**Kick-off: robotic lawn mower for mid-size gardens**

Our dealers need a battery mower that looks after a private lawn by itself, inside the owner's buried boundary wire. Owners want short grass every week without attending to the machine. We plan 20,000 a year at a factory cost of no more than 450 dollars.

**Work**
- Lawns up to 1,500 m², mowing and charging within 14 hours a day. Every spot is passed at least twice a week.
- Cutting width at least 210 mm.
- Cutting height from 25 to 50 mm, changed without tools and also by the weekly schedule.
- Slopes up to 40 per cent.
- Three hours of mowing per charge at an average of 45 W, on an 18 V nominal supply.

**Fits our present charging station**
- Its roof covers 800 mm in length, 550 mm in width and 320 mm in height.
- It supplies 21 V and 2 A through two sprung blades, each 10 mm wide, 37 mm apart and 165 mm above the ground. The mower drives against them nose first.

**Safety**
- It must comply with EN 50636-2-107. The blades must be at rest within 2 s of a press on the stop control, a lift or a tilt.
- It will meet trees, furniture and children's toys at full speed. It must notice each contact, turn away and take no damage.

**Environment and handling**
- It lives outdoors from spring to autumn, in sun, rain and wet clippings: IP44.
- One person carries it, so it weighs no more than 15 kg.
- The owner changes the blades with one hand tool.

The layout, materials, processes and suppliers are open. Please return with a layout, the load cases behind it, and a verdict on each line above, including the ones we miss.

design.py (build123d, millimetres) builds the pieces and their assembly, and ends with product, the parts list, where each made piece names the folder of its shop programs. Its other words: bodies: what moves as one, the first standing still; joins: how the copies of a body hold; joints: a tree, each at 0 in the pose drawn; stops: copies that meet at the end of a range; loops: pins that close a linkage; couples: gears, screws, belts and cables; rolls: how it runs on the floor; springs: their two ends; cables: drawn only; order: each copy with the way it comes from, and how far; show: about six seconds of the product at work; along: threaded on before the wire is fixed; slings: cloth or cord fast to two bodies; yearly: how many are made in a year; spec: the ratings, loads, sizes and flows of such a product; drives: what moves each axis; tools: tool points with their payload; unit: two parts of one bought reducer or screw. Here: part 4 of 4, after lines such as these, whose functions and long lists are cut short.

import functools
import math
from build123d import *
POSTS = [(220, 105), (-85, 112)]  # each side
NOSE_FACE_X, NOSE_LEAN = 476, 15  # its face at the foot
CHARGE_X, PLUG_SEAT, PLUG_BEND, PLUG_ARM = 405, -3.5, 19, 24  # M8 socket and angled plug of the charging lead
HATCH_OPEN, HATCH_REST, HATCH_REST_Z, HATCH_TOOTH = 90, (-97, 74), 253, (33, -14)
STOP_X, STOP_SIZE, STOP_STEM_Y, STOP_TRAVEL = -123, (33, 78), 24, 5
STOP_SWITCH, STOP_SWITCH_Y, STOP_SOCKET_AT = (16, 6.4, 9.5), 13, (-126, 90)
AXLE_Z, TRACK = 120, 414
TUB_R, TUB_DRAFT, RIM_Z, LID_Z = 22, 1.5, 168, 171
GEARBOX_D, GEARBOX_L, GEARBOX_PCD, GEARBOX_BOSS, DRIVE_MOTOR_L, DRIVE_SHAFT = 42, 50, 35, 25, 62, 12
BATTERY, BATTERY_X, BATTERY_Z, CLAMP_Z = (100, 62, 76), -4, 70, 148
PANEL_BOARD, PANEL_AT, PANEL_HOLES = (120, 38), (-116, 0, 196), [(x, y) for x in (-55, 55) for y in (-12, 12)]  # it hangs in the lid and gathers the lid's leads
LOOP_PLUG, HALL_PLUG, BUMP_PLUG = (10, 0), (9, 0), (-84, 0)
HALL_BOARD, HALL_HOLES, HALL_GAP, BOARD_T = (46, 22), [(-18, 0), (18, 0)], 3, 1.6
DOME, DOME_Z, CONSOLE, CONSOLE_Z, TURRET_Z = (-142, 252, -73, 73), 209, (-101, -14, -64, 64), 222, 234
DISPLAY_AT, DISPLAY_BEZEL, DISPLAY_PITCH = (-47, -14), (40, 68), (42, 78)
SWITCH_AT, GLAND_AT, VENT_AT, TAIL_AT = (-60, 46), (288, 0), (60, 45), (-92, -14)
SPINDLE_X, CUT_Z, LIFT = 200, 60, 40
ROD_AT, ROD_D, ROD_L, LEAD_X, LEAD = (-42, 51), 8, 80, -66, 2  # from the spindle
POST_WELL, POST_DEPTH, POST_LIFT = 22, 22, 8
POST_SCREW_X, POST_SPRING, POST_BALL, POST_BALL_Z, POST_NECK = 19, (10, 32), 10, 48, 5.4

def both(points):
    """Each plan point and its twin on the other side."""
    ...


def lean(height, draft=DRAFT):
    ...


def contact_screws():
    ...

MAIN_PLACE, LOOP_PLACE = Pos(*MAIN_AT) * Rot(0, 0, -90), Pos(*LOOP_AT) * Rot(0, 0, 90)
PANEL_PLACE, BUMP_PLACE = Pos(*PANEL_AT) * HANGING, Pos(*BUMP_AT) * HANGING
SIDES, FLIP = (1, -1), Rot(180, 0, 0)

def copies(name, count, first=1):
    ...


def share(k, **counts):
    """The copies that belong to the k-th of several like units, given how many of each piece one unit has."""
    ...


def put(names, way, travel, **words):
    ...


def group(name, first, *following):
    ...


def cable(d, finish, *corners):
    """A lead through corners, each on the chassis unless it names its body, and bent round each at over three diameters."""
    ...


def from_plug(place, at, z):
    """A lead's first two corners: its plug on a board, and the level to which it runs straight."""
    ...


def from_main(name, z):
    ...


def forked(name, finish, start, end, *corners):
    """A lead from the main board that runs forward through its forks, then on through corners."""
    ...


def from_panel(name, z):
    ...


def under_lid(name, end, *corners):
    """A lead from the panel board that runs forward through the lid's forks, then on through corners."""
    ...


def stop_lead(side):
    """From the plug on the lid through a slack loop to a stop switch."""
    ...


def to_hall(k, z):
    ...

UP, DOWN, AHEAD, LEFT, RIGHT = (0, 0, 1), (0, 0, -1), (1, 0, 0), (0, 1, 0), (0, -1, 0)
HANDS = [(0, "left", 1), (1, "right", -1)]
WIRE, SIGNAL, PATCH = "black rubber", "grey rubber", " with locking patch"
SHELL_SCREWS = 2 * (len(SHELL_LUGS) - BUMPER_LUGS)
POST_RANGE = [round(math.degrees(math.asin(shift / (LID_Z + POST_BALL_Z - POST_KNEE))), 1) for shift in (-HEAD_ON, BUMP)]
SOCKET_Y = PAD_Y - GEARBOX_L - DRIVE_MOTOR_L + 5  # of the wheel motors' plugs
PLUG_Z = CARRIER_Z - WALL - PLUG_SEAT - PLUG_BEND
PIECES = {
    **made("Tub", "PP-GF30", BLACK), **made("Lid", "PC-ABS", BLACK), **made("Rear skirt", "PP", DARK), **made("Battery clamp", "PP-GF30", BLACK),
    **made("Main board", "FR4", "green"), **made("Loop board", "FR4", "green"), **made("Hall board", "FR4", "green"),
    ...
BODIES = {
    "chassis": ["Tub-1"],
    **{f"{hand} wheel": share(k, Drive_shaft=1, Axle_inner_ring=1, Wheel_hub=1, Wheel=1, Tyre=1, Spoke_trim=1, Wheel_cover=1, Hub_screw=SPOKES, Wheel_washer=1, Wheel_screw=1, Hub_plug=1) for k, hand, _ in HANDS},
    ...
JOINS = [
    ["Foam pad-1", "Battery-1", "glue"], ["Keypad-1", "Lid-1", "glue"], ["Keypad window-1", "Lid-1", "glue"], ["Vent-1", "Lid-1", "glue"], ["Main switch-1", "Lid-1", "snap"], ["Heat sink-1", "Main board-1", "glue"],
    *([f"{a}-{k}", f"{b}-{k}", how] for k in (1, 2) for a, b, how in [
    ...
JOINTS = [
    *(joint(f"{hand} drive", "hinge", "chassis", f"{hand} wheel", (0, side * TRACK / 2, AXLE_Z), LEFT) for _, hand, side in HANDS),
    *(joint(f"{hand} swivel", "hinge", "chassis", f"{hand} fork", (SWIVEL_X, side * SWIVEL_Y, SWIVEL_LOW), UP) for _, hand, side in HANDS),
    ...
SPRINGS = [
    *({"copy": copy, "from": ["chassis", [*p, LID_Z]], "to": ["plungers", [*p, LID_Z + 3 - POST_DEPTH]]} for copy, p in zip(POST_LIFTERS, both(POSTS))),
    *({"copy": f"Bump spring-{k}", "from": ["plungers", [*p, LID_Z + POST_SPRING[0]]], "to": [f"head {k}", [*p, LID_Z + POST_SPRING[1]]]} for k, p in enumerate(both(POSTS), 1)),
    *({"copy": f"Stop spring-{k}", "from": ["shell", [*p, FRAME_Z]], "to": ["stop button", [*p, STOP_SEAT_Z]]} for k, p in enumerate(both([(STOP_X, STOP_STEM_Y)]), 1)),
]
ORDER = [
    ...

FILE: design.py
    group("shell", "Bonnet-1", put(copies("Post socket", 4), DOWN, 60), put(copies("Bump magnet", 2), DOWN, 6), put("Left lens-1, Right lens-1", DOWN, 20),
          put("@frame", DOWN, 90), put(copies("Frame screw", 4), DOWN, 60), put("@hatch", UP, 40), put("Trim-1", UP, 30), put("Centre panel-1", UP, 40), put(copies("Panel screw", 8), DOWN, 60),
          put("Stop button-1", UP, 70), put(copies("Stop washer", 2), DOWN, 20), put(copies("Stop screw", 2), DOWN, 30),
          put("Tail-1", DOWN, 130), put("Left shell-1", DOWN, 150), put("Right shell-1", DOWN, 150), put(copies("Shell screw", SHELL_SCREWS), DOWN, 60),
          put("@carrier", DOWN, 100), put(copies("Carrier screw", 4), DOWN, 100), put("Bumper-1", DOWN, 70), put(copies("Bumper screw", 6), DOWN, 100), put("@nose", UP, 80),
          put(copies("Contact", 2), (-lean(1, NOSE_LEAN), 0, 1), 25), put(copies("Contact screw", 2), UP, 30), put("@cap", UP, 50), put(copies("Carrier screw", 2, 5), DOWN, 100)),
    put("@shell", UP, 220), {"put": ["Charge plug-1"], "path": [[0, 0, -15], [0, 36, 0], [0, 0, -90]]},
    group("disc", "Blade disc-1", put(copies("Insert", 3), DOWN, 10), put("Disc hub-1", UP, 20), put(copies("Disc screw", 4), DOWN, 20), put(copies("Blade", 3), DOWN, 10), put(copies("Blade screw", 3), DOWN, 15)),
    put("@disc", DOWN, 35), group("skid", "Skid hub-1", put("Skid outer ring-1, Skid inner ring-1", DOWN, 10)), put("@skid", DOWN, 15),
    put("Spindle washer-1", DOWN, 10), put("Spindle screw-1", DOWN, 15), put("Skid plate-1", DOWN, 15), put("Bearing cover-1", DOWN, 15), put(copies("Skid screw", 3), DOWN, 20),
]

# Rails. BAT: the pack, 15 to 21 V, through a 10 A fuse and the main switch. VM: BAT behind the rail switch, clamped at 24 V, 2.5 A mowing, 9 A at the rated loads, 13 A for under a second.
# DOCK: 21 V, 2 A, in through a diode. +5V: step-down converter, fed by BAT or DOCK so that a flat pack can be charged, 0.3 A, for the motors' Hall sensors.
# +3V3: linear, 0.2 A, for controller, panel, buzzer and sensors.
# Wheel motors: an MP6536 bridge each (2 A, 4 A peak); blade motor: a third, on a heat sink (4 A, 5 A peak). Each has an eight-core lead that also brings back
# its Hall sensors, the odometer and speed signal. Lift stepper: two DRV8871 (45 V), 1 A, four-core lead; it finds its zero against the upper stop.
# Stop button: at rest its washers hold two switches closed, each in a loop of its own. Either loop, opened or broken, opens the rail switch of all four drives,
# and the first clears a latch that only the START key sets again. Lift sensors: Hall boards under the posts, three-core leads; each cuts the blade after 0.1 s.
# Brakes: whenever the blade's bridge is off, three transistors short its windings, which stops the disc in 1.2 s.
# Collisions: the bump board reads two magnets of the shell in three axes, which gives its shift and its turn; four-core lead.
# Boundary wire: loop board, four-core lead to two analogue inputs. The tilt sensor is on the main board, and the pack's thermistor comes with its lead.
# The panel board carries the buzzer and takes the keypad's tail and the leads of display, stop loops, lift and bump sensors. Its twenty-core lead and the
# switch's lie in slack loops, and the dock's lifts out of its forks, so the lid can be held 180 mm over the tub while these three are plugged.
CABLES = [
    cable(5, "red rubber", *from_main("battery", 130), (BATTERY_X - BATTERY[0] / 2, 0, 130)),
    cable(4, "red rubber", *from_main("switch", 104), (-94, -12, 104), (-94, -124, 104), (-124, -124, 104), (-120, -45, 104), (-85, 20, 160), (*SWITCH_AT, 178), (*SWITCH_AT, CONSOLE_Z - 20)),
    cable(5, SIGNAL, *from_main("panel", 108), (-108, 124, 108), (-71, 124, 108), (-104, 24, 108), *from_panel("main", 150)[::-1]),
    *(cable(5, WIRE, *from_main(f"{hand} drive", AXLE_Z), (-45, side * SOCKET_Y, AXLE_Z), (-GEARBOX_D / 2, side * SOCKET_Y, AXLE_Z)) for _, hand, side in HANDS),
    forked("blade", WIRE, -40, 176, (204, 58, 127), (240, 58, 127), (240, 58, 201.5, "cutter"), (SPINDLE_X, 58, 201.5, "cutter"), (SPINDLE_X, 19, 201.5, "cutter"), (SPINDLE_X, 19, 145, "cutter")),  # its loop rolls as the cutter sinks
    cable(3, WIRE, *from_main("lift", 160), (60, -50, 160), (94, 0, 160), (94, 0, 222), (110.4, 0, 222)),
    forked("dock", WIRE, -30, 255, (*GLAND_AT, 146), (*GLAND_AT, 209), (312, 0, 209), (352, 0, 169), (352, 0, PLUG_Z, "shell"), (CHARGE_X - PLUG_ARM, 0, PLUG_Z, "shell")),
    *(cable(2, WIRE, *((*p, "shell") for p in ((CHARGE_X, y / 12, 162), (CHARGE_X, y / 12, z + 1.7), (x - 3, y, z + 1.7)))) for x, y, z in contact_screws()),
    forked("loop", SIGNAL, -95, 262, *from_plug(LOOP_PLACE, LOOP_PLUG, 158)[::-1]),
    *(under_lid(f"hall {k + 1}", 186, (186, side * 94, 125), *to_hall(k + 1, 125)) for k, _, side in HANDS),
    *(cable(2.5, SIGNAL, *from_panel(f"hall {k}", 124), *to_hall(k, 124)) for k in (3, 4)),
    under_lid("bump", 238, (246, BUMP_PLUG[0] - 4, 142), *from_plug(BUMP_PLACE, BUMP_PLUG, 142)[::-1]),
    cable(2.5, SIGNAL, *from_panel("stop", 142), (*STOP_SOCKET_AT, 142), (*STOP_SOCKET_AT, LID_Z - 15)), *(stop_lead(side) for side in SIDES),
    cable(1.2, SIGNAL, *from_panel("display", 174), (-62, DISPLAY_AT[1], 174), (-62, DISPLAY_AT[1], CONSOLE_Z - 12 - BOARD_T)),
    cable(0.3, SIGNAL, (TAIL_AT[0] - 8, TAIL_AT[1], PANEL_AT[2] - 2.6), (*TAIL_AT, PANEL_AT[2] - 2.6), (*TAIL_AT, CONSOLE_Z)),
]

product = {
    "name": "Robotic lawn mower",
    "yearly": 20000,
    "pieces": PIECES,
    "bodies": BODIES,
    "joins": JOINS,
    "joints": JOINTS,
    "stops": [
        {"joint": "height", "at": -LIFT, "between": ["Motor cup-1", "Tub-1"]}, {"joint": "height", "at": 0, "between": ["Motor cup-1", "Lift hood-1"]},
        {"joint": "shell lift", "at": 0, "between": ["Plunger-1", "Lid-1"]}, {"joint": "shell lift", "at": POST_LIFT, "between": ["Plunger-1", "Post cap-1"]},
        {"joint": "post 1", "at": POST_RANGE[0], "between": ["Bumper-1", "Buffer-1"]}, {"joint": "post 1", "at": POST_RANGE[1], "between": ["Hatch frame-1", "Buffer-2"]},
        *({"joint": "hatch", "at": at, "between": ["Hatch-1", "Hatch frame-1"]} for at in (0, HATCH_OPEN)),
        {"joint": "stop", "at": 0, "between": ["Stop washer-1", "Hatch frame-1"]}, {"joint": "stop", "at": -STOP_TRAVEL, "between": ["Stop button-1", "Hatch frame-1"]},
    ],
    "loops": [{"between": [f"head {k}", "shell"], "at": [*p, LID_Z + POST_BALL_Z], "axis": list(LEFT), "type": "ball"} for k, p in enumerate(both(POSTS)[1:], 2)],
    "couples": [{"follows": "lift screw", "drive": "height", "ratio": -360 / LEAD, "between": ["Lead screw-1", "Lead nut-1"], "unit": True}],
    "springs": SPRINGS,
    "slings": [["Bellows-1", "chassis", "cutter"], *([f"Post boot-{k}", "chassis", f"head {k}"] for k in (1, 2, 3, 4))],  # rubber bellows that fold and stretch but stop nothing
    "rolls": {"along": list(AHEAD), "wheels": [["left drive", "Tyre-1"], ["right drive", "Tyre-2"], ["left roll", "Caster tyre-1"], ["right roll", "Caster tyre-2"]]},
    "drives": [
        *({"joint": f"{hand} drive", "by": share(k, Gearbox=1, Drive_shaft=1), "rated": 5, "peak": 10, "speed": 240} for k, hand, _ in HANDS),
        {"joint": "spindle", "by": ["Blade motor-1", "Blade shaft-1"], "rated": 0.2, "peak": 0.3, "speed": 16800},
        {"joint": "height", "by": ["Lift motor-1", "Lead nut-1"], "rated": 60, "peak": 80, "speed": 5},
    ],
    "tools": [{"on": "Blade disc-1", "at": [SPINDLE_X, 0, CUT_Z], "payload_kg": 0}],
    "cables": CABLES,
    "order": ORDER,
    "show": [
        {"move": {"hatch": 80}, "seconds": 0.6}, {"move": {"hatch": 0}, "seconds": 0.5},
        {"move": {"height": -30, "spindle": -1080}, "seconds": 1},
        {"move": {"roll": 700, "spindle": -4320}, "seconds": 2, "steady": True},
        {"move": {"post 1": POST_RANGE[0]}, "seconds": 0.2},
        {"move": {"post 1": 0, "left swivel": 180, "right swivel": 180, "roll": 400, "spindle": -5760}, "seconds": 1.2},
        {"move": {"shell lift": POST_LIFT}, "seconds": 0.3},
        {"move": {"shell lift": 0, "stop": -STOP_TRAVEL, "height": 0}, "seconds": 0.7},
    ],
    "spec": {"grams": 12000, "volts": 18, "watts": 45, "run_hours": 3, "ip": 44},
}
